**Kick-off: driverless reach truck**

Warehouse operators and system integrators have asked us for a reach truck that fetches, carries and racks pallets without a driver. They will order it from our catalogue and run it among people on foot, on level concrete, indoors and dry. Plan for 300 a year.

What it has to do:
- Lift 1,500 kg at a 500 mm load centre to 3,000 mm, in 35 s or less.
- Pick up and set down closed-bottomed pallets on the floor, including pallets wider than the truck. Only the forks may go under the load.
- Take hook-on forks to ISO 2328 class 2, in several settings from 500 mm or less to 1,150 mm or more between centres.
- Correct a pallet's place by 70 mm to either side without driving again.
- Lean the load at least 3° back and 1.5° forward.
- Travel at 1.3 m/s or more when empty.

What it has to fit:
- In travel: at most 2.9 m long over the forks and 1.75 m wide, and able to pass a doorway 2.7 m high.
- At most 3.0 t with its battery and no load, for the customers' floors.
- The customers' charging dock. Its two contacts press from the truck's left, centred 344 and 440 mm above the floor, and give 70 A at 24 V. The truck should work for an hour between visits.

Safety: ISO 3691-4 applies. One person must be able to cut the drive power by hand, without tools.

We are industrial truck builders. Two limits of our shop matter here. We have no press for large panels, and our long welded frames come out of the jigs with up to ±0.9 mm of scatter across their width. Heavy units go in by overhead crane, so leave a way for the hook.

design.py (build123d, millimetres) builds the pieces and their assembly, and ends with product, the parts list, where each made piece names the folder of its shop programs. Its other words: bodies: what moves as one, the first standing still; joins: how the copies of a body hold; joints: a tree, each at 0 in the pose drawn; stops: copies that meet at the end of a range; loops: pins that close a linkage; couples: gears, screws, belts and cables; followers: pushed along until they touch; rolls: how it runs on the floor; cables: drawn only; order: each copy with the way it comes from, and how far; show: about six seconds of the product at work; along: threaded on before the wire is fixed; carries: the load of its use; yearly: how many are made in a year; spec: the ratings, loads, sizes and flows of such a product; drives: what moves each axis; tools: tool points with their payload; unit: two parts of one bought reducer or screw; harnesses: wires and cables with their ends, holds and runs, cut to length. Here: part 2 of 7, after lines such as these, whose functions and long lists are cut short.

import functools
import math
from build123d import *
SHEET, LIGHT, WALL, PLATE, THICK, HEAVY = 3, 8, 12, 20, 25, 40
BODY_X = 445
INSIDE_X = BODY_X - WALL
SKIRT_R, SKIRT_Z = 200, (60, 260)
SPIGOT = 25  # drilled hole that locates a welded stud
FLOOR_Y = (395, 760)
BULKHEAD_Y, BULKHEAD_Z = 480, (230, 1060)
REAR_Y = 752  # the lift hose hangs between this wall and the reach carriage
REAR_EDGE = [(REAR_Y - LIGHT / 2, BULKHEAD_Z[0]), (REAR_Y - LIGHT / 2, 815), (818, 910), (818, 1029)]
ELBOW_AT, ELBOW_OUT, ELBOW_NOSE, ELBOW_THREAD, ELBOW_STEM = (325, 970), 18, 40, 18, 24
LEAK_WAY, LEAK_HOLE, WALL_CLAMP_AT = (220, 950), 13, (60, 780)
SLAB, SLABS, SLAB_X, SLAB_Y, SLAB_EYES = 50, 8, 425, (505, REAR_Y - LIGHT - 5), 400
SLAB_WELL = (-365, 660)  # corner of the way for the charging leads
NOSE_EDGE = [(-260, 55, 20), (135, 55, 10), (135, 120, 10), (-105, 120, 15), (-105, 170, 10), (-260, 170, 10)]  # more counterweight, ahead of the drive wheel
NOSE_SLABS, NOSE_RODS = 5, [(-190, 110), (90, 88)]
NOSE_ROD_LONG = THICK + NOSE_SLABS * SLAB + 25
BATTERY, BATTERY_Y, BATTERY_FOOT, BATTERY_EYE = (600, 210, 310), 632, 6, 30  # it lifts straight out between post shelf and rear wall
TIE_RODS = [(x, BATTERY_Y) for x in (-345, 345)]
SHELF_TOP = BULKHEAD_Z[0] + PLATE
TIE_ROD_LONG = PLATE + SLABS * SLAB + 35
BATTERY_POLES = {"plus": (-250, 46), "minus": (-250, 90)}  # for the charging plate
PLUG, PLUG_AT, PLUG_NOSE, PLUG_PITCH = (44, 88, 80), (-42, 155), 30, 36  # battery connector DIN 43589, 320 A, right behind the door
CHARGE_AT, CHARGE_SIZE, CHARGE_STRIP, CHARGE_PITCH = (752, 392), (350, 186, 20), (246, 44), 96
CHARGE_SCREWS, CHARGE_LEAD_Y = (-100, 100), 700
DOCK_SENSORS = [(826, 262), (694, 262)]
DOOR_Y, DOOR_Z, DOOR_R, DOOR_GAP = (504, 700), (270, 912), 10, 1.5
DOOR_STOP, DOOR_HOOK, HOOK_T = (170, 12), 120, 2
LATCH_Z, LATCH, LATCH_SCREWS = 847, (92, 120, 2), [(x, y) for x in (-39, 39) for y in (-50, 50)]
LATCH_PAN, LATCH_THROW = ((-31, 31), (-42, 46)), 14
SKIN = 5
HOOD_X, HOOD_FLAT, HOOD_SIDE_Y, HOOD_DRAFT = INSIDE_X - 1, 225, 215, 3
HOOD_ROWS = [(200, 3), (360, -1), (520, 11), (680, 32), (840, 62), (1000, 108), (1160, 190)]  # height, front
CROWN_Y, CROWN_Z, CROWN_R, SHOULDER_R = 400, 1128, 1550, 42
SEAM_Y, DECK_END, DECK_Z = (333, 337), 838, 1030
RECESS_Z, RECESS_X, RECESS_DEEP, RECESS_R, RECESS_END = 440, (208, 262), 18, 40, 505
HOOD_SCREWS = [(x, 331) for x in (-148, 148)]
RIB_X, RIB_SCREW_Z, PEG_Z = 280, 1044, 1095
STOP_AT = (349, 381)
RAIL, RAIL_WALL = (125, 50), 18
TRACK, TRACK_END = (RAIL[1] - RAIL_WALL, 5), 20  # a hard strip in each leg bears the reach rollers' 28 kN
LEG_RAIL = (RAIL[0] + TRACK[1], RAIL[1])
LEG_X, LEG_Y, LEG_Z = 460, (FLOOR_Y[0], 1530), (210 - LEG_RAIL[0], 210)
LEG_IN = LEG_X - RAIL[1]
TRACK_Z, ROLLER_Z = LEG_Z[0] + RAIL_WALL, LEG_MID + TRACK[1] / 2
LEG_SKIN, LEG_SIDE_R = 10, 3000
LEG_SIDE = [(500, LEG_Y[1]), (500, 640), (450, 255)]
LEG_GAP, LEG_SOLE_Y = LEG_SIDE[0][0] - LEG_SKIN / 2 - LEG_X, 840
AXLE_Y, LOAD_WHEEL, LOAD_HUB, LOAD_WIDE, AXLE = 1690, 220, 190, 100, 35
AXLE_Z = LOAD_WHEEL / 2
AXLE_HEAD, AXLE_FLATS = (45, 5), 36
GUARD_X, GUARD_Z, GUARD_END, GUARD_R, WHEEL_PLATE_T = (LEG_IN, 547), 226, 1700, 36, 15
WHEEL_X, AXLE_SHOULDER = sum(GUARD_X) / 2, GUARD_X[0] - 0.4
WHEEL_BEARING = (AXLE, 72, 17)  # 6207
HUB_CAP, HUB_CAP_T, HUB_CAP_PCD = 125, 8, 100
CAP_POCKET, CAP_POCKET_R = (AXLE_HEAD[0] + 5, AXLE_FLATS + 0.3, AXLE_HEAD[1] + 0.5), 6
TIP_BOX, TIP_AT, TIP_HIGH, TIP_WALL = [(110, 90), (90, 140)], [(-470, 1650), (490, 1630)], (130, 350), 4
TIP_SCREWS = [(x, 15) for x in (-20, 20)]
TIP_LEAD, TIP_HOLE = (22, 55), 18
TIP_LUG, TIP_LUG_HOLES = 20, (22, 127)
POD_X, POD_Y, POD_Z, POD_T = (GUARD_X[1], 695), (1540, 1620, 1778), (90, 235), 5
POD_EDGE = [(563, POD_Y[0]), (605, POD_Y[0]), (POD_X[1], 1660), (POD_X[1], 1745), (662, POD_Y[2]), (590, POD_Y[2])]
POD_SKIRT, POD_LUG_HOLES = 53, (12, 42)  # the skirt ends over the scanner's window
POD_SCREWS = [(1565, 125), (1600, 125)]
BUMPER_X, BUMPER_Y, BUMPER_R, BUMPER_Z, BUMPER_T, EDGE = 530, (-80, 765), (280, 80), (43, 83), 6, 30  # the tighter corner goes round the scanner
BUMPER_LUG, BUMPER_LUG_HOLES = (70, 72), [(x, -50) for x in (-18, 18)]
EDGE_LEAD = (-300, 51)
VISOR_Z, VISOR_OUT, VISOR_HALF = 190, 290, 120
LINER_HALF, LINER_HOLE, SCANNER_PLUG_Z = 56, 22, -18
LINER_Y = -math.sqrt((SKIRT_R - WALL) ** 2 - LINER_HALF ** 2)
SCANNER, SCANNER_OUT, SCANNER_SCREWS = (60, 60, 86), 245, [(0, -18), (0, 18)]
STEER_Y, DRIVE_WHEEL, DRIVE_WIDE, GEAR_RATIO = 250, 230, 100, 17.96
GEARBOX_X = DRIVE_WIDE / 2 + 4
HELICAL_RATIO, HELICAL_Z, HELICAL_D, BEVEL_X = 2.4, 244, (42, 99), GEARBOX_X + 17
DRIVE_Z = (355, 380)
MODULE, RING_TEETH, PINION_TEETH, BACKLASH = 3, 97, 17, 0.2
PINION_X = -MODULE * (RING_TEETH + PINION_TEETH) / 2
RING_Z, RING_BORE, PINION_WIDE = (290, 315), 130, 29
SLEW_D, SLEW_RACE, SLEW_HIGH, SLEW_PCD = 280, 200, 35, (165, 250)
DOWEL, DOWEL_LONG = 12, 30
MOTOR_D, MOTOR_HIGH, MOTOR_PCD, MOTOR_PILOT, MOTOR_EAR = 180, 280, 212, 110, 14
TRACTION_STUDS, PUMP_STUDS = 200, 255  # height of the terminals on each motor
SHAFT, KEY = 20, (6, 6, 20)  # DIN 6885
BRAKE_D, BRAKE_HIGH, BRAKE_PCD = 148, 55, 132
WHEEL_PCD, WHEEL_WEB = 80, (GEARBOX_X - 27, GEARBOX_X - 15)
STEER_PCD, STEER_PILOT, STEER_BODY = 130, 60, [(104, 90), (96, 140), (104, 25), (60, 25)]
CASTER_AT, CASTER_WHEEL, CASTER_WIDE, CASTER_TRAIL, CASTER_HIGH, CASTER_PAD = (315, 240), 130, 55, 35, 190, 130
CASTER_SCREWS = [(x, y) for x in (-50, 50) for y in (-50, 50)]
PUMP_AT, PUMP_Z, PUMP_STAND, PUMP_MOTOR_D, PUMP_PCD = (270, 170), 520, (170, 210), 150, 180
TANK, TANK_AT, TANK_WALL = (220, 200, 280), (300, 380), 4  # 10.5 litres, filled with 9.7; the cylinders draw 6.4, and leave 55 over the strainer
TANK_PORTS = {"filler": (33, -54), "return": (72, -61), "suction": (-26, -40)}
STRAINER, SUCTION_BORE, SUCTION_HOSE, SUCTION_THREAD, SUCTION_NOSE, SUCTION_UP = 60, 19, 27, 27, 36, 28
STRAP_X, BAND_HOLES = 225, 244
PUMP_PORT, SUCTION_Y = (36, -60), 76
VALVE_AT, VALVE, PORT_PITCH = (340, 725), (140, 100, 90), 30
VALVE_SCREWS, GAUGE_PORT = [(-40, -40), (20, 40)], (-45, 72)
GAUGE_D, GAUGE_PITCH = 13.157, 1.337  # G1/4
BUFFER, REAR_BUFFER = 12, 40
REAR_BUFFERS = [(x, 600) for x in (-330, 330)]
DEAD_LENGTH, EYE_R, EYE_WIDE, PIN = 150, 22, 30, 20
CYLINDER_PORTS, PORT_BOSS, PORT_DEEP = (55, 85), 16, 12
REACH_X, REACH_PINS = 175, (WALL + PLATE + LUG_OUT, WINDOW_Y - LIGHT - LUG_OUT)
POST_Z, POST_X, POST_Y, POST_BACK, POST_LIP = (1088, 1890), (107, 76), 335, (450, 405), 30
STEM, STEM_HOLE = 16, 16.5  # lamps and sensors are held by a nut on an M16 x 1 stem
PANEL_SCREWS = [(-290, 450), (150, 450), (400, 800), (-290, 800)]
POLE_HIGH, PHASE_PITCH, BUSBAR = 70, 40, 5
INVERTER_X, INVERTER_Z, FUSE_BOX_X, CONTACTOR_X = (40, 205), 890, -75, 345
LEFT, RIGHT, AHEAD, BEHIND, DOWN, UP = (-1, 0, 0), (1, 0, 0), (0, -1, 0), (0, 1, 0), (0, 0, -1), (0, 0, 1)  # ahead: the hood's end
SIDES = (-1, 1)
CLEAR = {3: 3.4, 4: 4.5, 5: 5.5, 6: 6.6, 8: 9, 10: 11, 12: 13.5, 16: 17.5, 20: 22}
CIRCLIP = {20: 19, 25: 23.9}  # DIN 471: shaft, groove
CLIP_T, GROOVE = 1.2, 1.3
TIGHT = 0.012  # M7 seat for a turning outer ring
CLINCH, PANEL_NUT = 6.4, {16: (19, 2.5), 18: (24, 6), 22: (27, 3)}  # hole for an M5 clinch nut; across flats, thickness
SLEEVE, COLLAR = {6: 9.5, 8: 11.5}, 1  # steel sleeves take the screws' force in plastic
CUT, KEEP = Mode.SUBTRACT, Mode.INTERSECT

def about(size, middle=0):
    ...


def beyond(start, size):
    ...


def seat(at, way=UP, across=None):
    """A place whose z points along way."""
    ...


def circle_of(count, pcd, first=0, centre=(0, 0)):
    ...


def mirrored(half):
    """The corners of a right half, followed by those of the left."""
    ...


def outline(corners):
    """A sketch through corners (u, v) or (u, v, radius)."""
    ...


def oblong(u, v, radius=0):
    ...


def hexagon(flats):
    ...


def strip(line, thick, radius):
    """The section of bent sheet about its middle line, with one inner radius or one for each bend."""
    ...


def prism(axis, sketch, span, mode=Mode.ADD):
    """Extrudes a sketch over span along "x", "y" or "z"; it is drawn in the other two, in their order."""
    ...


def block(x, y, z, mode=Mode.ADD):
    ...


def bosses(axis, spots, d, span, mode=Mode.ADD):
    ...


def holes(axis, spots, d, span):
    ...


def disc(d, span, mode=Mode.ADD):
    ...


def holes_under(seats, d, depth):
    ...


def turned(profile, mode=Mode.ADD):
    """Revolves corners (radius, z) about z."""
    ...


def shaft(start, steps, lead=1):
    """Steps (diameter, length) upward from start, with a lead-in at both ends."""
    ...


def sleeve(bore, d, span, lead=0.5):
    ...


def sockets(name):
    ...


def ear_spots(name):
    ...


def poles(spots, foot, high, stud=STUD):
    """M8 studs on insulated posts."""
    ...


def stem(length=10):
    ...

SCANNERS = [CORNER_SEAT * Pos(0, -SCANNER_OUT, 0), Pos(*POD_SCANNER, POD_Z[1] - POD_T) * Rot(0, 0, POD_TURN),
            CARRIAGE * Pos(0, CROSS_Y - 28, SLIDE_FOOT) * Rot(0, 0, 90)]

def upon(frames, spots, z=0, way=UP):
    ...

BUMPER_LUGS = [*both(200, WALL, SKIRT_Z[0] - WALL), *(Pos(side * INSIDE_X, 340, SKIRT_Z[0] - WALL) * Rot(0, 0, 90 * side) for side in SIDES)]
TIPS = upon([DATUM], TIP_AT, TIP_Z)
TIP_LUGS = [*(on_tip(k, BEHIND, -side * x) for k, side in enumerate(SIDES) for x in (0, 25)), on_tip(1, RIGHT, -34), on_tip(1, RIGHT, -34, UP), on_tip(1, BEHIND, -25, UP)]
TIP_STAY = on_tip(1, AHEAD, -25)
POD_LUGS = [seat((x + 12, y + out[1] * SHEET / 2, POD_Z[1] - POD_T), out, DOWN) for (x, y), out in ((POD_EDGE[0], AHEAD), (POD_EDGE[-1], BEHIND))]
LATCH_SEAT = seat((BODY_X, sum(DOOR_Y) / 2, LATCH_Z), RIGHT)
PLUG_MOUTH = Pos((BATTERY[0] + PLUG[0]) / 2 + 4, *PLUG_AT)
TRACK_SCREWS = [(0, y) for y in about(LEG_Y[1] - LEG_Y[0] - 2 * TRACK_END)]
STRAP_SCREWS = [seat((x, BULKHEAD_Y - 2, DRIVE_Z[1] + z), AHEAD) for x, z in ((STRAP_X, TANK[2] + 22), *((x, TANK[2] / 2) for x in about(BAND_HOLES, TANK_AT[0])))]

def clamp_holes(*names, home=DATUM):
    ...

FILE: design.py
def channel(length, size=RAIL):
    """Rolled mast channel along z: its back lies on y = 0 and it opens toward +y."""
    block(about(size[0]), (0, size[1]), (0, length))
    block(about(size[0] - 2 * RAIL_WALL), (RAIL_WALL, size[1]), (0, length), CUT)


def make_leg_rail():
    long = LEG_Y[1] - LEG_Y[0]
    screws = [(RAIL_WALL + TRACK[0] / 2, long / 2 + z) for _, z in TRACK_SCREWS]
    with BuildPart() as rail:
        channel(long, LEG_RAIL)
        holes("x", screws, 6, (-LEG_RAIL[0], 0))
        holes("x", screws, CLEAR[8], (0, LEG_RAIL[0]))  # for the driver
    return rail.part


def make_leg_track():
    with BuildPart() as track:
        prism("z", oblong(about(TRACK[0] - 1), about(LEG_Y[1] - LEG_Y[0] - 12), 3), (0, TRACK[1]))
        holes("z", TRACK_SCREWS, CLEAR[6], (0, TRACK[1]))
    return track.part


def make_leg_side():
    with BuildPart() as side:
        prism("z", strip(LEG_SIDE, LEG_SKIN, LEG_SIDE_R), about(LEG_RAIL[0]))
    return side.part


def make_leg_top():
    tip, knee, tail = ((x + 2, y) for x, y in LEG_SIDE)
    with BuildPart() as top:
        prism("z", outline([tail, (*knee, LEG_SIDE_R), tip, (BODY_X, tip[1]), (BODY_X, tail[1])]), about(LEG_SKIN))
    return top.part


def make_leg_sole():
    with BuildPart() as sole:  # closes the leg into a box
        block(about(LEG_GAP), about(LEG_SKIN), (0, LEG_Y[1] - LEG_SOLE_Y))
    return sole.part


def make_floor_plate():
    with BuildPart() as floor:
        prism("z", oblong(about(2 * BODY_X), FLOOR_Y, 5), (LEG_Z[0] - PLATE, LEG_Z[0]))
        clamp_holes("floor front", "floor rear", "loop foot")
    return floor.part


def make_encoder_stand():
    with BuildPart() as stand:
        prism("z", outline(mirrored([(48, -45), (48, 30, 8)])), (-LIGHT, 0))
        holes("z", ear_spots("Draw wire encoder"), 5, (-LIGHT, 0))
        disc(CLEAR[10], (-LIGHT, 0), CUT)
    return stand.part


def make_bulkhead():
    through = beyond(BULKHEAD_Y, PLATE)
    with BuildPart() as bulkhead:
        prism("y", outline(mirrored([(INSIDE_X, BULKHEAD_Z[0]), (INSIDE_X, DECK_Z - 15), (RIB_X + 35, DECK_Z - 15, 10), (RIB_X + 35, BULKHEAD_Z[1], 5)])), through)
        for side in SIDES:
            prism("y", oblong(about(60, side * INVERTER_X[1]), (DECK_Z - 15, CROWN_Z), 10), through, CUT)  # battery leads
        prism("y", oblong((VALVE_AT[0] - 22, VALVE_AT[0] + PORT_PITCH + 16), about(44, VALVE_AT[1]), 20), through, CUT)  # lift and leak hoses
        holes("y", PANEL_SCREWS + [(VALVE_AT[0] + x, VALVE_AT[1] + z) for x, z in VALVE_SCREWS], 8, through)
        holes("y", [(side * (RIB_X + PLATE / 2), RIB_SCREW_Z) for side in SIDES], 6, through)
        holes_under(STRAP_SCREWS, 6, 2 * PLATE)
    return bulkhead.part


def make_battery_shelf():
    with BuildPart() as shelf:
        block(about(2 * INSIDE_X), (BULKHEAD_Y + PLATE, REAR_Y - LIGHT), (BULKHEAD_Z[0], SHELF_TOP))
        holes("z", TIE_RODS, 20, (BULKHEAD_Z[0], SHELF_TOP))
    return shelf.part


def make_rear_wall():
    with BuildPart() as wall:
        prism("x", strip(REAR_EDGE, LIGHT, 20), about(2 * INSIDE_X))
        holes("y", [ELBOW_AT], ELBOW_THREAD + 0.5, (REAR_Y, DECK_END))
        prism("y", oblong((-BODY_X, 24 - INSIDE_X), about(20, DOCK_SENSORS[0][1] + 25), 6), (REAR_Y - LIGHT, REAR_Y), CUT)
        holes("y", REAR_BUFFERS, 10, (REAR_Y - LIGHT, REAR_Y))
        holes("y", [LEAK_WAY], LEAK_HOLE, (REAR_Y, DECK_END))
        clamp_holes("rear wall")
    return wall.part


def make_wall_elbow():
    with BuildPart() as elbow:
        disc(ELBOW_THREAD, (-ELBOW_STEM, 0))
        prism("z", hexagon(22), (0, 7))
        prism("x", oblong(about(20), (7, ELBOW_OUT + 10), 3), about(19))
        bosses("y", [(0, ELBOW_OUT)], 17, (-ELBOW_NOSE, 0))
        prism("y", Pos(0, ELBOW_OUT) * hexagon(22), beyond(-ELBOW_NOSE, 16))
        holes("y", [(0, ELBOW_OUT)], 8, (-ELBOW_NOSE, 0))
        disc(7.5, (-ELBOW_STEM, ELBOW_OUT + 5), CUT)
    return elbow.part


def make_elbow_nut():
    return panel_nut(ELBOW_THREAD)


def make_wall_grommet():
    return grommet(LEAK_HOLE, LIGHT)


def make_drive_plate():
    with BuildPart() as plate:
        prism("z", outline(mirrored([(412, WALL + PLATE, 175), (412, SEAM_Y[1] + 5), (INSIDE_X, SEAM_Y[1] + 20), (INSIDE_X, BULKHEAD_Y)])), DRIVE_Z)
        holes("z", [(0, STEER_Y)], MOTOR_PILOT, DRIVE_Z)
        holes("z", [(PINION_X, STEER_Y)], STEER_PILOT, DRIVE_Z)
        holes("z", circle_of(8, SLEW_PCD[1], 22.5, (0, STEER_Y)), CLEAR[10], DRIVE_Z)
        holes("z", circle_of(2, SLEW_PCD[1], 90, (0, STEER_Y)), DOWEL, DRIVE_Z)
        holes("z", circle_of(4, MOTOR_PCD, 45, (0, STEER_Y)), 10, DRIVE_Z)
        holes("z", circle_of(3, STEER_PCD, 60, (PINION_X, STEER_Y)), 8, DRIVE_Z)
        holes("z", NOSE_RODS, 16, DRIVE_Z)
        for x, y in (((-400, -300), (385, 500)), ((-175, -125), (430, 500)), ((105, 185), (400, 500)), ((-345, -275), (95, 165)), (about(36, REACH_X - 10), (95, 170))):
            prism("z", oblong(x, y, 14), DRIVE_Z, CUT)  # ways for cables and hoses
    return plate.part


def make_pump_stand():
    high = PUMP_Z - DRIVE_Z[1]
    with BuildPart() as stand:
        prism("y", strip(mirrored([((PUMP_STAND[0] - LIGHT) / 2, 0), ((PUMP_STAND[0] - LIGHT) / 2, high - LIGHT / 2)]), LIGHT, 18), about(PUMP_STAND[1]))
        disc(81, (high - LIGHT, high), CUT)
        for x in about(PUMP_STAND[0]):
            for y in ((-PUMP_STAND[1], -75), (SUCTION_Y - 20, PUMP_STAND[1])):
                block(about(64, x), y, (0, high), CUT)  # ways for the hoses
        holes("z", pump_screws(), 8, (high - LIGHT, high))
    return stand.part


def pump_screws():
    return circle_of(2, PUMP_PCD, 70) + circle_of(2, PUMP_PCD, 110)


def make_caster_post():
    span = (0, DRIVE_Z[0] - CASTER_HIGH - PLATE)
    with BuildPart() as post:
        tube((70, 70), LIGHT, 12, span)
        holes("y", [(0, span[1] / 2)], CLEAR[4], (0, 35))  # vent
    return post.part


def tube(size, wall, radius, span):
    prism("z", oblong(about(size[0]), about(size[1]), radius), span)
    prism("z", oblong(about(size[0] - 2 * wall), about(size[1] - 2 * wall), radius - wall), span, CUT)


def make_caster_pad():
    with BuildPart() as pad:
        prism("z", oblong(about(CASTER_PAD), about(CASTER_PAD), 12), (0, PLATE))
        holes("z", CASTER_SCREWS, 10, (0, PLATE))
    return pad.part


def make_wheel_guard():
    y, z = LEG_Y[1] + WALL / 2, GUARD_Z + WALL / 2
    with BuildPart() as guard:
        prism("x", strip([(y, LEG_Z[0]), (y, z), (GUARD_END, z)], WALL, GUARD_R), about(GUARD_X[1] - GUARD_X[0]))
        holes("y", [(side * (WHEEL_X - LEG_IN - 15), ROLLER_Z) for side in SIDES], 8, beyond(LEG_Y[1], WALL))
    return guard.part


def make_wheel_plate():
    back, span = LEG_Y[1] + WALL, (0, WHEEL_PLATE_T)
    with BuildPart() as plate:
        prism("x", outline([(back, LEG_Z[0]), (AXLE_Y + 55, 18, 70), (AXLE_Y + 92, 125, 70), (GUARD_END, GUARD_Z), (back, GUARD_Z, GUARD_R)]), span)
        holes("x", [(AXLE_Y, AXLE_Z)], AXLE, span)
        holes("x", circle_of(3, HUB_CAP_PCD, 0, (AXLE_Y, AXLE_Z)), 5, span)
        holes("x", POD_SCREWS, 8, span)
    return plate.part


def make_wheel_web():
    with BuildPart() as web:  # brings the outer wheel plate's load across to the rail
        block(about(GUARD_X[1] - GUARD_X[0] - 2 * WHEEL_PLATE_T), beyond(LEG_Y[1] + WALL, PLATE), (LEG_Z[0], GUARD_Z - GUARD_R))
    return web.part


def make_bollard():
    with BuildPart() as bollard:
        shaft(-10, [(SPIGOT - 0.4, 10), (50, 5), (40, 17)], 1.5)
    return bollard.part


def make_counterweight_slab():
    with BuildPart() as slab:
        prism("z", outline([(-SLAB_X, SLAB_Y[0], 15), (SLAB_X, SLAB_Y[0], 15), (SLAB_X, SLAB_Y[1], 15), (SLAB_WELL[0], SLAB_Y[1], 10), (*SLAB_WELL, 15), (-SLAB_X, SLAB_WELL[1], 10)]), (0, SLAB))
        holes("z", TIE_RODS, CLEAR[20], (0, SLAB))
        holes("z", [(x, sum(SLAB_Y) / 2) for x in about(SLAB_EYES)], 12, (SLAB - 28, SLAB))  # for lifting eyes
    return slab.part


def make_tie_rod():
    with BuildPart() as rod:
        shaft(-TIE_ROD_LONG, [(20, TIE_ROD_LONG)], 0.6)
    return rod.part


def make_nose_slab():
    with BuildPart() as slab:
        prism("z", outline(NOSE_EDGE), (0, SLAB))
        holes("z", NOSE_RODS, CLEAR[16], (0, SLAB))
    return slab.part


def make_nose_rod():
    with BuildPart() as rod:
        shaft(-NOSE_ROD_LONG, [(16, NOSE_ROD_LONG)], 0.6)
    return rod.part


def make_buffer():
    with BuildPart() as buffer:
        shaft(-8, [(8, 8), (28, BUFFER)])
    return buffer.part


def make_rear_buffer():
    with BuildPart() as buffer:
        shaft(-10, [(10, 10), (50, REAR_BUFFER)])
    return buffer.part


# ---------------------------------------------------------------- load wheels and leg tips

def make_load_wheel_hub():
    seat_d, seat_long = WHEEL_BEARING[1] - TIGHT, WHEEL_BEARING[2]
    half = [(seat_d / 2 - 4, LOAD_WIDE / 2 - seat_long), (seat_d / 2, LOAD_WIDE / 2 - seat_long), (seat_d / 2, LOAD_WIDE / 2 - 1), (seat_d / 2 + 1, LOAD_WIDE / 2),
            (LOAD_HUB / 2 - 1, LOAD_WIDE / 2), (LOAD_HUB / 2, LOAD_WIDE / 2 - 1)]
    with BuildPart() as hub:
        turned(half + [(r, -z) for r, z in reversed(half)])
    return hub.part


def make_load_tyre():
    with BuildPart() as tyre:
        sleeve(LOAD_HUB + 0.1, LOAD_WHEEL, about(LOAD_WIDE), 3)
    return tyre.part


def bearing_ring(sizes, outer):
    bore, d, wide = sizes
    race = round(bore + 0.32 * (d - bore), 1)
    with BuildPart() as ring:
        sleeve(*((race + 0.1, d) if outer else (bore, race)), (0, wide))
    return ring.part


def make_wheel_bearing_outer():
    return bearing_ring(WHEEL_BEARING, True)


def make_wheel_bearing_inner():
    return bearing_ring(WHEEL_BEARING, False)


def make_wheel_spacer():
    with BuildPart() as spacer:
        sleeve(AXLE + 0.5, AXLE + 10, about(LOAD_WIDE - 2 * WHEEL_BEARING[2]))
    return spacer.part


def make_wheel_washer():
    """The pair leaves 1 of play between the welded wheel plates."""
    span = (0, SHEET)
    with BuildPart() as washer:
        disc(AXLE + 11, span)
        disc(AXLE + 0.5, span, CUT)
    return washer.part


def axle_blank():
    with BuildPart() as blank:
        shaft(-AXLE_HEAD[1], [AXLE_HEAD, (AXLE - 0.02, GUARD_X[1] - AXLE_SHOULDER), (20, 6), (24, 30)], 1.5)
    return blank.part


def make_wheel_axle():
    """The nut tightens on its shoulder, and leaves the wheel plates unbent. A spanner holds the head's flats, and after that the hub cap does."""
    with BuildPart() as axle:
        add(axle_blank())
        block(about(2 * AXLE), about(AXLE_FLATS), about(2 * LOAD_WHEEL), KEEP)
    return axle.part


def make_axle_washer():
    with BuildPart() as washer:
        sleeve(25, 44, (0, 4), 0.3)
    return washer.part


def hub_cap_blank():
    with BuildPart() as blank:
        shaft(0, [(HUB_CAP, HUB_CAP_T)])
        holes("z", circle_of(3, HUB_CAP_PCD), CLEAR[5], (0, HUB_CAP_T))
    return blank.part


def make_hub_cap():
    """Its pocket keeps the axle from turning."""
    long, wide, deep = CAP_POCKET
    with BuildPart() as cap:
        add(hub_cap_blank())
        prism("z", oblong(about(long), about(wide), CAP_POCKET_R), (HUB_CAP_T - deep, HUB_CAP_T), CUT)
    return cap.part


def make_tip_foot():
    span = beyond(TIP_WALL, PLATE)
    with BuildPart() as foot:
        block(about(70), span, (0, 30))
        holes("y", TIP_SCREWS, 6, span)
    return foot.part


def screw_lug(levels):
    """Welded by its end on x = 0, behind a cover that is screwed to it"""
    with BuildPart() as lug:
        prism("z", outline([(0, -TIP_LUG / 2), (levels[-1] + 10, -TIP_LUG / 2, 4), (levels[-1] + 10, TIP_LUG / 2, 4), (0, TIP_LUG / 2)]), (-LIGHT, 0))
        holes("z", lug_spots(levels), 6, (-LIGHT, 0))
    return lug.part


def lug_spots(levels):
    return [(x, 0) for x in levels]


def make_tip_lug():
    return screw_lug(TIP_LUG_HOLES[:1])


def make_tip_stay():
    return screw_lug(TIP_LUG_HOLES)


def tip_lug_screws():
    return upon(TIP_LUGS, lug_spots(TIP_LUG_HOLES[:1])) + upon([TIP_STAY], lug_spots(TIP_LUG_HOLES))


def tip_box(k):
    back = (-TIP_BOX[k][1], 0)
    with BuildPart() as box:
        tube(TIP_BOX[k], TIP_WALL, 8, (0, TIP_HIGH[k]))
        holes("y", TIP_SCREWS, CLEAR[6], back)
        holes("y", [(-SIDES[k] * TIP_LEAD[0], TIP_LEAD[1])], TIP_HOLE, back)
        holes_under([TIPS[k].inverse() * at for at in tip_lug_screws()], CLEAR[6], TIP_WALL)
    return box.part


def tip_lid(k):
    with BuildPart() as lid:
        prism("z", oblong(*map(about, TIP_BOX[k]), 8), (0, TIP_WALL))
        disc(STEM_HOLE, (0, TIP_WALL), CUT)
    return lid.part


def make_left_tip_box():
    return tip_box(0)


def make_right_tip_box():
    return tip_box(1)


def make_left_tip_lid():
    return tip_lid(0)


def make_right_tip_lid():
    return tip_lid(1)


def grommet(hole, panel):
    bore, r, lip = round(0.8 * hole) / 2, hole / 2, hole / 2 + 2.5
    with BuildPart() as ring:
        turned([(bore, -panel - 2, 0.6), (r, -panel - 2), (r + 1.4, -panel), (r, -panel), (r, 0), (lip, 0), (lip, 2, 0.8), (bore, 2, 0.6)])
    return ring.part


def make_tip_grommet():
    return grommet(TIP_HOLE, TIP_WALL)


def make_overhead_sensor():
    with BuildPart() as sensor:
        prism("z", oblong(about(66), about(28), 8), (0, 2))
        stem()
    return sensor.part


def make_pod_bracket():
    x, low, high = POD_X[0] + POD_T / 2, POD_Z[0] + POD_T / 2, POD_Z[1] - POD_T / 2
    clear = POD_X[0] + 25  # of the hub cap
    root = [(clear, POD_Y[2], 5), (clear, POD_Y[1], 5), (POD_X[0], POD_Y[1]), (POD_X[0], POD_Y[0])]
    with BuildPart() as bracket:
        for radius, span in ((35, (POD_Z[0], sum(POD_Z) / 2)), (4.5, (sum(POD_Z) / 2, POD_Z[1]))):
            prism("z", outline([*root, *((*corner, radius) for corner in POD_EDGE[1:-1])]), span)
        prism("y", strip([(POD_X[1], low), (x, low), (x, high), (POD_X[1], high)], POD_T, 10), POD_Y[::2], KEEP)
        holes("x", POD_SCREWS, CLEAR[8], beyond(POD_X[0], POD_T))
        holes_under(upon(SCANNERS[1:2], SCANNER_SCREWS, POD_T), CLEAR[5], POD_T)
    return bracket.part


def make_pod_lug():
    return screw_lug(POD_LUG_HOLES)


def make_pod_skirt():
    top = POD_Z[1] - POD_T
    with BuildPart() as skirt:
        prism("z", strip(POD_EDGE, SHEET, SHEET), (top - POD_SKIRT, top))
        holes_under(upon(POD_LUGS, lug_spots(POD_LUG_HOLES)), CLEAR[6], SHEET)
    return skirt.part


def make_scanner():
    """Hangs from z = 0 with its window lowest."""
    with BuildPart() as scanner:
        prism("z", oblong(about(SCANNER[0]), about(SCANNER[1]), 8), (-52, 0))
        turned([(0, -SCANNER[2]), (21, -SCANNER[2], 4), (27, -52), (0, -52)])
        holes("z", SCANNER_SCREWS, 5, (-10, 0))
        sockets("Scanner")
    return scanner.part


# ---------------------------------------------------------------- bumper

def make_visor():
    with BuildPart() as visor:
        prism("z", outline(mirrored([(55, -VISOR_OUT, 45), (VISOR_HALF, -SKIRT_R + 10, 20), (VISOR_HALF, -SKIRT_R / 2)])), (0, LIGHT))
        disc(2 * SKIRT_R, (0, LIGHT), CUT)
        holes("z", [(x, y - SCANNER_OUT) for x, y in SCANNER_SCREWS], CLEAR[5], (0, LIGHT))
    return visor.part


def make_recess_liner():
    span = beyond(LINER_Y, SHEET)
    with BuildPart() as liner:  # keeps hands from the drive
        prism("y", oblong(about(2 * LINER_HALF), (-105, 8), 3), span)
        holes("y", [(0, SCANNER_PLUG_Z)], LINER_HOLE, span)
    return liner.part


def make_liner_grommet():
    return grommet(LINER_HOLE, SHEET)


def make_bumper_lug():
    with BuildPart() as lug:
        prism("z", oblong(about(BUMPER_LUG[0]), (-BUMPER_LUG[1], 10), 6), (0, WALL))
        holes("z", BUMPER_LUG_HOLES, 8, (0, WALL))
    return lug.part


def make_bumper_rest():
    with BuildPart() as rest:  # bears a foot on the bumper's arm
        prism("z", oblong(about(110), about(50), 6), (0, WALL))
    return rest.part


def make_bumper_shelf():
    span = beyond(SKIRT_Z[0], BUMPER_T)
    with BuildPart() as shelf:
        prism("z", outline([(*corner, r) for corner, r in zip(bumper_line(-BUMPER_T), (0, *bumper_bends(), 0))]), span)
        prism("z", outline(mirrored([(BODY_X + 8, -8, SKIRT_R + 8), (BODY_X + 8, BUMPER_Y[1])])), span, CUT)
        holes_under(upon(BUMPER_LUGS, BUMPER_LUG_HOLES, WALL + BUMPER_T), CLEAR[8], BUMPER_T)
    return shelf.part


def bumper_line(out):
    return mirrored([(BUMPER_X + out, BUMPER_Y[1]), (BUMPER_X + out, BUMPER_Y[0] - out)])


def bumper_bends():
    return tuple(r - BUMPER_T for r in BUMPER_R)


def make_bumper_rail():
    with BuildPart() as rail:
        prism("z", strip(bumper_line(-BUMPER_T / 2), BUMPER_T, bumper_bends()), BUMPER_Z)
        prism("y", oblong(about(12, EDGE_LEAD[0]), (0, EDGE_LEAD[1] + 6), 5), beyond(BUMPER_Y[0], BUMPER_T), CUT)
    return rail.part


def make_safety_edge():
    with BuildPart() as edge:
        prism("z", strip(bumper_line(EDGE / 2), EDGE, BUMPER_R), BUMPER_Z)
        fillet([e for e in edge.edges() if e.bounding_box().size.Z < 1 and e.center().Y < BUMPER_Y[1] - 1], 9)
    return edge.part


# ---------------------------------------------------------------- hood and deck

def hood_section(z, front, lean, inset):
    """The plan of the skin at one height: a flat front, full corners, and flanks with draft."""
    y, wide, slope, full = front + inset * math.hypot(1, lean), HOOD_X - inset, math.tan(math.radians(HOOD_DRAFT)), 0.56
    flank, knee = HOOD_SIDE_Y + 0.35 * front, SEAM_Y[1] + 15
    x = wide - (knee - flank) * slope
    with BuildSketch(Plane.XY.offset(z)) as section:
        with BuildLine():
            for side in SIDES:
                Bezier((side * HOOD_FLAT, y), (side * (HOOD_FLAT + full * (x - HOOD_FLAT)), y), (side * (x - slope * full * (flank - y)), flank - full * (flank - y)), (side * x, flank))
                Bezier((side * x, flank), (side * wide, knee), (side * wide, knee + 30))
            Line((-HOOD_FLAT, y), (HOOD_FLAT, y))
            Polyline((wide, knee + 30), (wide, DECK_END - inset), (-wide, DECK_END - inset), (-wide, knee + 30))
        make_face()
    return section.sketch


def hood_leans():
    rows = [HOOD_ROWS[0], *HOOD_ROWS, HOOD_ROWS[-1]]
    return [(b[1] - a[1]) / (b[0] - a[0]) for a, b in zip(rows, rows[2:])]


@functools.cache
def recess(inset):
    """The shallow U that runs up the hood and over the top to the post."""
    deep, sky, air = RECESS_DEEP + inset, 1300, -150
    end = RECESS_END + inset
    floor = [(y, CROWN_Z - deep - (CROWN_Y - y) * math.tan(math.radians(HOOD_DRAFT))) for y in (0, end)]
    flare = RECESS_X[0] + (RECESS_X[1] - RECESS_X[0]) * (sky - RECESS_Z) / (CROWN_Z - RECESS_Z)
    with BuildPart() as tool:
        with BuildSketch(Plane.YZ) as side:
            with BuildLine():
                front = Spline(*((y + deep * math.hypot(1, lean), z) for (z, y), lean in zip(HOOD_ROWS, hood_leans())))
                Polyline(front @ 1, ((front @ 1).X, sky), (air, sky), (air, HOOD_ROWS[0][0]), front @ 0)
            make_face()
            Polygon(*floor, (end, sky), (0, sky), align=None)
            fillet(side.vertices().sort_by_distance((HOOD_ROWS[-1][1], CROWN_Z - deep))[0], SHOULDER_R + 16 - inset)
        extrude(amount=HOOD_X, both=True)
        prism("y", outline(mirrored([(RECESS_X[0] + inset, RECESS_Z - inset, RECESS_R + 10 + inset), (flare + inset, sky)])), about(2 * DECK_END), KEEP)
        sunk = [e for e in tool.edges() if e.center().Z < sky - 10 and e.bounding_box().min.Y > air + 10]
        fillet(sunk, RECESS_R + inset)
    return tool.part


def skin(sections, inset=0):
    """Hood or deck as one solid, crowned and recessed; with the wall as inset, the room under it."""
    hollow = recess(inset)
    with BuildPart() as body:
        sections(inset)
        under_crown(inset)
        fillet(body.faces().filter_by(GeomType.CYLINDER)[0].edges(), SHOULDER_R - inset)
        plain = body.part
        add(hollow, mode=CUT)
        fillet(new_edges(plain, hollow, combined=body.part), 14 - inset)
    return body.part


def hood_walls(inset):
    loft([hood_section(z, front, lean, inset) for (z, front), lean in zip(HOOD_ROWS, hood_leans())])


def deck_walls(inset):
    plan = oblong(about(2 * (HOOD_X + 3 - inset)), (HOOD_ROWS[-2][1] + 50 + inset, DECK_END + 3 - inset), SHOULDER_R + 16 - inset)
    extrude(Pos(0, 0, DECK_Z - 60) * plan, amount=CROWN_Z - DECK_Z + 100, taper=HOOD_DRAFT)


def under_crown(inset):
    bosses("x", [(CROWN_Y, CROWN_Z - CROWN_R)], 2 * (CROWN_R - inset), about(3 * BODY_X), KEEP)


def make_hood():
    with BuildPart() as hood:
        add(skin(hood_walls))
        block(about(3 * BODY_X), (-50, SEAM_Y[0]), (SKIRT_Z[1] + 2, CROWN_Z + 50), KEEP)
        add(skin(hood_walls, SKIN), mode=CUT)
        holes("y", HOOD_SCREWS, 19, (-10, WALL))
    return hood.part


def post_notch():
    return about(2 * POST_X[0] + 6), (SEAM_Y[0] - 20, POST_BACK[0] + 5)


def make_deck():
    with BuildPart() as deck:
        add(skin(deck_walls))
        block(about(3 * BODY_X), (SEAM_Y[1], DECK_END + 50), (DECK_Z, CROWN_Z + 50), KEEP)
        add(skin(deck_walls, SKIN), mode=CUT)
        prism("z", oblong(*post_notch(), 8), (DECK_Z, CROWN_Z), CUT)
        holes("z", [(side * STOP_AT[0], STOP_AT[1]) for side in SIDES], 22.3, about(40, CROWN_Z))  # IEC 60947-5-1 panel hole
    return deck.part


def make_hood_pad():
    with BuildPart() as pad:
        prism("z", oblong(about(60), about(56), 4), (0, LIGHT))
        disc(SLEEVE[8], (0, LIGHT), CUT)
    return pad.part


def limiter(d, long):
    with BuildPart() as piece:
        shaft(0, [(SLEEVE[d] - 0.5, long), (2 * d + 1, COLLAR)], 0.3)
        disc(d + 0.4, (0, long + COLLAR), CUT)
    return piece.part


def make_hood_sleeve():
    return limiter(8, LIGHT)


def make_deck_sleeve():
    return limiter(6, PLATE)


def make_deck_rib():
    """Stands on the bulkhead, and takes the hood's peg."""
    front, leg = SEAM_Y[1] + 3, BULKHEAD_Y - PLATE
    with BuildPart() as rib:
        prism("x", outline([(front, PEG_Z - 15), (leg, PEG_Z - 15, 10), (leg, DECK_Z), (BULKHEAD_Y, DECK_Z), (BULKHEAD_Y, BULKHEAD_Z[1]),
                            (BULKHEAD_Y + 60, BULKHEAD_Z[1]), (BULKHEAD_Y + 60, CROWN_Z), (front, CROWN_Z)]), (0, PLATE))
        under_crown(SKIN + 0.1)
        holes("y", [(PLATE / 2, RIB_SCREW_Z)], SLEEVE[6], (leg, BULKHEAD_Y))
        with Locations(seat((PLATE / 2, front, PEG_Z), AHEAD)):
            CounterSinkHole(4.25, 7.5, depth=24, counter_sink_angle=90)
    return rib.part


def make_hood_block():
    with BuildPart() as piece:
        block((0, PLATE), (SEAM_Y[0] - 63, SEAM_Y[0] - 3), (PEG_Z - 15, CROWN_Z))
        under_crown(SKIN + 0.1)
        holes("y", [(PLATE / 2, PEG_Z)], 7.9, (SEAM_Y[0] - 24, SEAM_Y[0]))
    return piece.part


def make_hood_peg():
    with BuildPart() as peg:
        shaft(0, [(8, 40)], 0.6)
    return peg.part


def make_stop_button():
    with BuildPart() as button:
        shaft(-30, [(16, 16), (22, 14), (58, 1.5), (28, 9)], 0.5)
    return button.part


def make_stop_mushroom():
    with BuildPart() as head:
        turned([(0, 0), (10, 0), (10, 7), (17, 7, 1), (16, 21, 5), (0, 21)])
    return head.part


def panel_nut(d):
    flats, thick = PANEL_NUT[d]
    with BuildPart() as nut:
        prism("z", hexagon(flats), (0, thick))
        disc(d, (0, thick), CUT)
    return nut.part


def make_stop_nut():
    return panel_nut(22)

# ---------------------------------------------------------------- battery and charging

def make_battery():
    with BuildPart() as battery:
        prism("z", oblong(about(BATTERY[0]), about(BATTERY[1]), 8), (0, BATTERY[2]))
        prism("z", oblong(about(2 * TIE_RODS[1][0] + 50), about(60), 8), (0, BATTERY_FOOT))
        holes("z", [(x, 0) for x, _ in TIE_RODS], CLEAR[20], (0, BATTERY_FOOT))
        for x in about(BATTERY[0] - BATTERY_FOOT):  # lifting eyes
            prism("x", outline(mirrored([(28, BATTERY[2]), (28, BATTERY[2] + 50, 24)])), about(BATTERY_FOOT, x))
        holes("x", [(0, BATTERY[2] + 22)], BATTERY_EYE, about(BATTERY[0]))
        block(beyond(BATTERY[0] / 2, PLUG[0] + 8), about(PLUG[1] + 8, PLUG_AT[0]), (PLUG_AT[1] - 60, PLUG_AT[1]))
        extrude(PLUG_MOUTH * plug_nose(), amount=-PLUG_NOSE, mode=CUT)
        poles(BATTERY_POLES.values(), BATTERY[2], BATTERY[2] + 15)
        sockets("Battery")
    return battery.part


def plug_nose(grip=0):
    return oblong(about(PLUG[0] - 8 + grip), about(PLUG[1] - 8 + grip), 12)


def make_battery_plug():
    high, wide, long = PLUG
    with BuildPart() as plug:
        prism("z", oblong(about(high), about(wide), 8), (0, long))
        prism("z", plug_nose(0.04), (-PLUG_NOSE, 0))
        prism("z", oblong((0, high / 2 + 42), about(wide), 10), about(14, long / 2))  # handle
        prism("z", oblong(beyond(high / 2, 30), about(wide - 16), 5), about(14, long / 2), CUT)
    return plug.part


def make_charge_plate():
    long, wide, high = CHARGE_SIZE
    with BuildPart() as plate:
        loft([oblong(about(long), about(wide)), Pos(0, 0, high - 2) * oblong(about(long - 70), about(wide - 34))])
        holes("z", [(x, 0) for x in CHARGE_SCREWS], CLEAR[8], (0, high))
        holes("z", [(x, 0) for x in CHARGE_SCREWS], 16, (high - 6, high))
        bosses("z", [(0, y) for y in about(30)], 7, (high - 2, high))  # pilot contacts
    return plate.part


def make_charge_strip():
    with BuildPart() as contact:
        prism("z", oblong(about(CHARGE_STRIP[0]), about(CHARGE_STRIP[1]), 3), (0, 2))
        heads = [(k * (CHARGE_STRIP[0] / 2 - 14), 0) for k in (-1, 0, 1)]  # sunk screws
        holes("z", heads, 13, (1.2, 2))
        bosses("z", heads, 11, (1.2, 1.8))
        for head in heads:
            prism("z", Pos(*head) * hexagon(4), (0.6, 2), CUT)
    return contact.part


def make_dock_sensor():
    with BuildPart() as sensor:
        prism("z", oblong(about(36), about(40), 4), (0, 10))
        bosses("z", [(-9, 10), (9, 10)], 10, (10, 13))
        stem(16)
    return sensor.part


def make_battery_door():
    """Hooks over the lower stop and latches behind the upper one, so it comes off without a tool."""
    (left, right), (low, high) = LATCH_PAN
    with BuildPart() as door:
        prism("x", oblong(*((a + DOOR_GAP, b - DOOR_GAP) for a, b in (DOOR_Y, DOOR_Z)), DOOR_R - DOOR_GAP), (BODY_X - SHEET, BODY_X))
        extrude(LATCH_SEAT * oblong((left - 1, right + 1), (low - LATCH_THROW - 1, high + 1), 5), amount=-SHEET, mode=CUT)
        holes_under(upon([LATCH_SEAT], LATCH_SCREWS), 4, SHEET)
    return door.part


def make_door_stop():
    with BuildPart() as stop:
        block((-LIGHT, 0), about(DOOR_STOP[0]), (0, DOOR_STOP[1]))
    return stop.part


def make_door_hook():
    x, z = -LIGHT - 1.5 * HOOK_T, DOOR_STOP[1] + HOOK_T / 2
    with BuildPart() as hook:
        prism("y", strip([(0, z), (x, z), (x, 1)], HOOK_T, HOOK_T), about(DOOR_HOOK))
    return hook.part


def make_door_latch():
    wide, high, thick = LATCH
    top, back = LATCH_PAN[1][1], -SHEET - LIGHT
    with BuildPart() as latch:
        prism("z", oblong(about(wide), about(high), 10), (0, thick))
        prism("z", oblong(*LATCH_PAN, 4), (-24, 0))
        prism("x", outline([(top, back), (top + LATCH_THROW, back), (top + LATCH_THROW, back - 2), (top + 6, back - 10), (top, back - 10)]), about(20))
        prism("z", oblong(about(54), (-38, 42), 5), (-16, thick), CUT)
        prism("z", oblong(about(46), (-14, 43), 3), (-2, thick - 1))  # paddle
        holes("z", LATCH_SCREWS, CLEAR[4], (0, thick))
    return latch.part


# ---------------------------------------------------------------- drive and steering

def gear(teeth):
    """Involute spur teeth of 20 degrees, the first on +x."""
    pressure, pitch = math.radians(20), MODULE * teeth / 2
    base, root, tip = pitch * math.cos(pressure), pitch - 1.25 * MODULE, pitch + MODULE
    start = max(base, root)

    def spot(r, tooth, side):
        roll = math.acos(min(base / r, 1))
        half = (math.pi * MODULE / 2 - BACKLASH) / (2 * pitch) + math.tan(pressure) - pressure - math.tan(roll) + roll
        angle = 2 * math.pi * tooth / teeth + side * half
        return r * math.cos(angle), r * math.sin(angle)

    with BuildSketch() as sketch:
        with BuildLine():
            with BuildLine(mode=Mode.PRIVATE) as tooth:
                for side in SIDES:
                    ThreePointArc(*(spot(r, 0, side) for r in (start, 0.6 * start + 0.4 * tip, tip)))
                    if start > root:
                        Line(spot(root, 0, side), spot(start, 0, side))
                Line(spot(tip, 0, -1), spot(tip, 0, 1))
                Line(spot(root, 0, 1), spot(root, 1, -1))
            add([edge.rotate(Axis.Z, 360 * k / teeth) for k in range(teeth) for edge in tooth.edges()])
        make_face()
    return sketch.sketch


def key_seat(z):
    block((SHAFT / 2 - 3.5, SHAFT), about(KEY[0]), beyond(z, KEY[2]), CUT)


def keyed_bore(span):
    disc(SHAFT, span, CUT)
    block((0, SHAFT / 2 + 2.8), about(KEY[0]), span, CUT)


def make_ring_gear():
    with BuildPart() as ring:
        add(ring_gear_blank())
        prism("z", gear(RING_TEETH), (0, RING_Z[1] - RING_Z[0]), KEEP)
    return ring.part


def ring_gear_blank():
    span = (0, RING_Z[1] - RING_Z[0])
    with BuildPart() as blank:
        sleeve(RING_BORE, MODULE * (RING_TEETH + 2) - 0.1, span)
        holes("z", circle_of(8, SLEW_PCD[0]), CLEAR[10], span)
    return blank.part


def make_steering_pinion():
    with BuildPart() as pinion:
        add(pinion_blank())
        prism("z", gear(PINION_TEETH), (0, PINION_WIDE), KEEP)
        keyed_bore((0, PINION_WIDE))
    return pinion.part


def pinion_blank():
    with BuildPart() as blank:
        sleeve(SHAFT, MODULE * (PINION_TEETH + 2) - 0.1, (0, PINION_WIDE))
    return blank.part


def make_key():
    with BuildPart() as key:
        block((0, KEY[1]), about(KEY[0]), (0, KEY[2]))
    return key.part


def make_slewing_inner_ring():
    with BuildPart() as ring:
        sleeve(RING_BORE, SLEW_RACE - 0.1, (0, SLEW_HIGH), 1)
        holes("z", circle_of(8, SLEW_PCD[0]), CLEAR[10], (0, SLEW_HIGH))
        holes("z", circle_of(8, SLEW_PCD[0]), 18, (SLEW_HIGH - 11, SLEW_HIGH))
    return ring.part


def make_slewing_outer_ring():
    with BuildPart() as ring:
        sleeve(SLEW_RACE, SLEW_D, (0, SLEW_HIGH), 1)
        holes("z", circle_of(8, SLEW_PCD[1], 22.5), 10, (0, SLEW_HIGH))
        holes("z", circle_of(2, SLEW_PCD[1], 90), DOWEL - 0.03, (SLEW_HIGH - DOWEL_LONG / 2, SLEW_HIGH))
    return ring.part


def make_slewing_dowel():
    """Two of them set the gearbox true to both motors."""
    with BuildPart() as dowel:
        shaft(-DOWEL_LONG / 2, [(DOWEL - 0.02, DOWEL_LONG)])
    return dowel.part


def make_gearbox_case():
    axle = [(0, DRIVE_WHEEL / 2)]
    with BuildPart() as housing:
        shaft(HELICAL_Z - 4, [(256, RING_Z[0] - HELICAL_Z + 4), (RING_BORE - 0.02, 32)])
        prism("z", oblong(beyond(GEARBOX_X, 60), about(90), 22), (DRIVE_WHEEL / 2, HELICAL_Z))
        bosses("x", axle, 150, beyond(GEARBOX_X, 52))
        bosses("x", axle, 110, beyond(GEARBOX_X, 64))
        holes("x", axle, 45, beyond(GEARBOX_X, 55))
        holes("x", axle, 136, beyond(GEARBOX_X + 5, 40))  # crown wheel
        holes("z", [(BEVEL_X, 0)], SHAFT, (DRIVE_WHEEL / 2, HELICAL_Z))
        holes("z", [(BEVEL_X, 0)], HELICAL_D[1] + 3, beyond(HELICAL_Z, 17))
        disc(HELICAL_D[0], (HELICAL_Z, DRIVE_Z[0]), CUT)
        holes("z", circle_of(8, SLEW_PCD[0]), 10, (RING_Z[0] - 26, RING_Z[0]))
    return housing.part


def make_gearbox_output():
    """Wheel flange and crown wheel."""
    with BuildPart() as output:
        shaft(WHEEL_WEB[0], [(44.9, WHEEL_WEB[1] - WHEEL_WEB[0]), (110, 14), (44.9, 28.5), (132, 14), (44.9, 13.3)])
        holes("z", circle_of(5, WHEEL_PCD), 12, beyond(WHEEL_WEB[1], 14))
    return output.part


def make_gearbox_shaft():
    """Helical wheel and bevel pinion."""
    with BuildPart() as upright:
        shaft(-90, [(SHAFT - 0.1, 90), (HELICAL_D[1], 16.8)])
    return upright.part


def make_gearbox_input():
    with BuildPart() as pinion:
        sleeve(SHAFT, HELICAL_D[0] - 0.1, (0, 50))
        keyed_bore((0, 50))
    return pinion.part


def make_drive_wheel():
    with BuildPart() as wheel:
        sleeve(160, DRIVE_WHEEL, about(DRIVE_WIDE), 4)
        sleeve(45, 170, WHEEL_WEB)
        holes("z", circle_of(5, WHEEL_PCD), CLEAR[12], WHEEL_WEB)
    return wheel.part


def motor_shell(d, screws, screw_d, terminal_z):
    """An upright induction motor with ribbed end shield, flange ears and three studs toward +y."""
    shaft(0, [(d, 30), (d - 10, MOTOR_HIGH - 70), (d, 40)], 2)
    holes("z", circle_of(24, d + 2, 7.5), 9, (MOTOR_HIGH - 40, MOTOR_HIGH))
    bosses("z", screws, 38, (0, MOTOR_EAR))
    holes("z", screws, CLEAR[screw_d], (0, MOTOR_EAR))
    block(about(2 * PHASE_PITCH + 26), (d / 4, d / 2 + 15), about(30, terminal_z))
    bosses("y", [(k * PHASE_PITCH, terminal_z) for k in (-1, 0, 1)], 8, beyond(d / 2 + 15, 14))


def make_traction_motor():
    with BuildPart() as stator:
        motor_shell(MOTOR_D, circle_of(4, MOTOR_PCD, 45), 10, TRACTION_STUDS)
        shaft(-8, [(MOTOR_PILOT - 0.1, 10)])
        disc(101, (35, MOTOR_HIGH - 35), CUT)
        disc(25, (-8, MOTOR_HIGH), CUT)
        holes("z", circle_of(3, BRAKE_PCD, 30), 8, (MOTOR_HIGH - 18, MOTOR_HIGH))
    return stator.part


def make_traction_rotor():
    foot = RING_Z[0] - 32 - DRIVE_Z[1]
    with BuildPart() as rotor:
        shaft(foot, [(SHAFT + 0.03, 37), (24.9, -foot - 1.5), (100, MOTOR_HIGH - 71), (24.9, 60.5), (12, BRAKE_HIGH - 5)])
        key_seat(foot + 6)
        block((10, 15), about(30), beyond(MOTOR_HIGH + 1, 25), CUT)  # flat for the brake's hub
    return rotor.part


def make_brake():
    with BuildPart() as brake:
        sleeve(40, BRAKE_D, (0, BRAKE_HIGH), 1.5)
        disc(116, (0.7, 12.3), CUT)
        holes("z", circle_of(3, BRAKE_PCD, 30), CLEAR[8], (0, BRAKE_HIGH))
        holes("z", circle_of(2, 70), 4, (BRAKE_HIGH - 10, BRAKE_HIGH))
    return brake.part


def make_brake_disc():
    with BuildPart() as rotor:
        sleeve(24.9, 114, (1, 12), 0.3)
        block((10, 15), about(20), (1, 12))
    return rotor.part


def make_motor_encoder():
    with BuildPart() as encoder:
        shaft(0, [(82, 3), (56, 24)])
        disc(12.4, (0, 22), CUT)
        holes("z", circle_of(2, 70), CLEAR[4], (0, 3))
    return encoder.part


def make_steering_motor():
    with BuildPart() as motor:
        shaft(-20, [(STEER_PILOT - 0.1, 20), *STEER_BODY])
        bosses("z", circle_of(3, STEER_PCD, 60), 30, (0, 10))
        holes("z", circle_of(3, STEER_PCD, 60), CLEAR[8], (0, 10))
        disc(28, (-20, 40), CUT)
        bosses("y", [(0, 110), (0, 50)], 18, (0, 60))  # power and encoder sockets
        sockets("Steering motor")
    return motor.part


def make_steering_shaft():
    foot = RING_Z[0] - 2 - DRIVE_Z[1]
    with BuildPart() as output:
        shaft(foot - GROOVE - 3, [(SHAFT - 0.02, 3), (CIRCLIP[SHAFT], GROOVE), (SHAFT - 0.02, PINION_WIDE), (27.9, 39.8 - foot - PINION_WIDE)])
        key_seat(foot + 5)
    return output.part


def make_caster_plate():
    with BuildPart() as plate:
        prism("z", oblong(about(CASTER_PAD), about(CASTER_PAD), 12), (CASTER_HIGH - 10, CASTER_HIGH))
        disc(39.9, (CASTER_HIGH - 40, CASTER_HIGH - 10))
        holes("z", CASTER_SCREWS, CLEAR[10], (CASTER_HIGH - 10, CASTER_HIGH))
    return plate.part


def make_caster_fork():
    axle, crown = CASTER_WHEEL / 2, CASTER_WHEEL + 16
    with BuildPart() as fork:
        prism("x", outline([(-32, crown), (CASTER_TRAIL - 16, axle - 20, 14), (CASTER_TRAIL + 22, axle - 20, 14), (36, crown)]), about(CASTER_WIDE + 17))
        block(about(CASTER_WIDE + 1), about(200), (0, CASTER_WHEEL + 6), CUT)
        sleeve(40, 96, (crown - 1, CASTER_HIGH - 10.1))
        bosses("x", [(CASTER_TRAIL, axle)], 19.9, about(CASTER_WIDE + 23))
    return fork.part


def make_caster_wheel():
    with BuildPart() as wheel:
        sleeve(20, CASTER_WHEEL, about(CASTER_WIDE), 4)
    return wheel.part


# ---------------------------------------------------------------- oil supply and cylinders

def make_pump_motor():
    with BuildPart() as motor:
        motor_shell(PUMP_MOTOR_D, pump_screws(), 8, PUMP_STUDS)
    return motor.part


def make_gear_pump():
    with BuildPart() as pump:
        disc(80, (-12, 0))
        prism("z", oblong(about(62), about(62), 14), (-105, -12))
        bosses("y", [(0, PUMP_PORT[1])], 34, about(2 * PUMP_PORT[0]))
        holes("y", [(0, PUMP_PORT[1])], SUCTION_THREAD, (PUMP_PORT[0] - 16, PUMP_PORT[0]))
    return pump.part


def suction_nose(foot, z):
    """The elbow's outlet toward -x, and the bore to it."""
    bosses("x", [(0, z)], SUCTION_BORE + 5, (-SUCTION_NOSE, 0))
    disc(SUCTION_BORE + 1, (foot, z + 11), CUT)
    holes("x", [(0, z)], SUCTION_BORE, (-SUCTION_NOSE, 0))


def make_suction_elbow():
    out = SUCTION_Y - PUMP_PORT[0]
    with BuildPart() as elbow:
        shaft(-12, [(SUCTION_THREAD, 12), (29, out + 15)])
        prism("z", hexagon(32), (0, 8))
        suction_nose(-12, out)
    return elbow.part


def tank_body(inset=0):
    """Parted at half height, with draft both ways."""
    wide, long, high = (size - 2 * inset for size in TANK)
    with BuildPart() as body:
        loft([Pos(0, 0, inset + z) * oblong(about(wide - less), about(long - less)) for z, less in ((0, 8), (high / 2, 0), (high, 8))], ruled=True)
        fillet([e for e in body.edges() if abs(e.center().Z - TANK[2] / 2) > 1], 18 - inset)
    return body.part


def make_oil_tank():
    with BuildPart() as tank:
        add(tank_body())
        add(tank_body(TANK_WALL), mode=CUT)
        for name, at in TANK_PORTS.items():
            holes("z", [at], STRAINER if name == "suction" else SPIGOT, about(20, TANK[2]))
    return tank.part


def barbed_neck(hole=SPIGOT):
    """Snaps through the tank's wall."""
    r, under = hole / 2, -TANK_WALL - 0.6
    turned([(0, under - 6), (r - 0.6, under - 6), (r + 0.4, under - 1), (r + 0.4, under), (r, under), (r, 0), (0, 0)])


def make_filler_breather():
    with BuildPart() as cap:
        shaft(0, [(44, 24)])
        barbed_neck()
    return cap.part


def make_tank_filter():
    """Returns the oil under its surface, toward the wall and away from the strainer."""
    dip = TANK[2] - TANK_WALL - 10
    with BuildPart() as fitting:
        shaft(-dip, [(24, 45), (16, dip - 45), (30, 6)])
        barbed_neck()
        disc(12, (3 - dip, 0), CUT)
        disc(8, (0, 6), CUT)
        block(about(10), (0, 12), beyond(6 - dip, 30), CUT)
    return fitting.part


def make_suction_strainer():
    dip = TANK[2] - TANK_WALL - 10
    with BuildPart() as strainer:
        shaft(-dip, [(STRAINER - 2, 20), (SUCTION_BORE + 6, dip - 20), (STRAINER + 8, 5), (29, SUCTION_UP + 10)])
        barbed_neck(STRAINER)
        suction_nose(-dip, SUCTION_UP)
    return strainer.part


def make_tank_strap():
    top, front = DRIVE_Z[1] + TANK[2] + 1, TANK_AT[1] - TANK[1] / 2 - 1
    with BuildPart() as strap:
        prism("x", strip([(BULKHEAD_Y - 1, top + 35), (BULKHEAD_Y - 1, top), (front, top), (front, top - 90)], 2, 3), about(24, STRAP_X))
        holes_under(STRAP_SCREWS[:1], CLEAR[6], 2)
    return strap.part


def make_tank_band():
    x, y = TANK[0] / 2 + 1, TANK[1] / 2
    with BuildPart() as band:
        prism("z", strip(mirrored([(x + 18, y - 1), (x, y - 1), (x, -y - 1)]), 2, (2, 16, 16, 2)), about(24))
        holes("y", [(x, 0) for x in about(BAND_HOLES)], CLEAR[6], (y - 2, y))
    return band.part


def make_valve_block():
    with BuildPart() as valve:
        block(about(VALVE[0]), about(VALVE[1]), (0, VALVE[2]))
        bosses("z", [(26 * k - 35, y) for k in range(4) for y in (-13, 13)], 24, beyond(VALVE[2], 32))
        holes("z", VALVE_SCREWS, CLEAR[8], (0, VALVE[2]))
        holes("y", [GAUGE_PORT], GAUGE_D, (VALVE[1] / 2 - 14, VALVE[1] / 2))
    return valve.part


def make_pressure_sensor():
    """Weighs the load by the lift line's pressure."""
    with BuildPart() as sensor:
        shaft(-12, [(GAUGE_D, 12), (20, 30)], 0.6)
        prism("z", hexagon(22), (0, 9))
        sockets("Pressure sensor")
    return sensor.part


def cylinder_barrel(bore, rod, stroke):
    """The base pin lies along x, the rod points along z, and a feed pipe brings both ports to the base."""
    with BuildPart() as barrel:
        shaft(28, [(bore + 10, stroke + 82)], 2)
        bosses("x", [(0, 0)], 2 * EYE_R, about(EYE_WIDE))
        block(about(EYE_WIDE), about(30), (0, 30))
        holes("x", [(0, 0)], PIN, about(EYE_WIDE))
        bosses("y", [(0, z) for z in CYLINDER_PORTS], 22, (0, bore / 2 + PORT_BOSS))
        bosses("z", [(0, bore / 2 + 8)], 10, (CYLINDER_PORTS[1], stroke + 75))
        disc(bore, (40, stroke + 65), CUT)
        disc(rod, (40, stroke + 110), CUT)
    return barrel.part
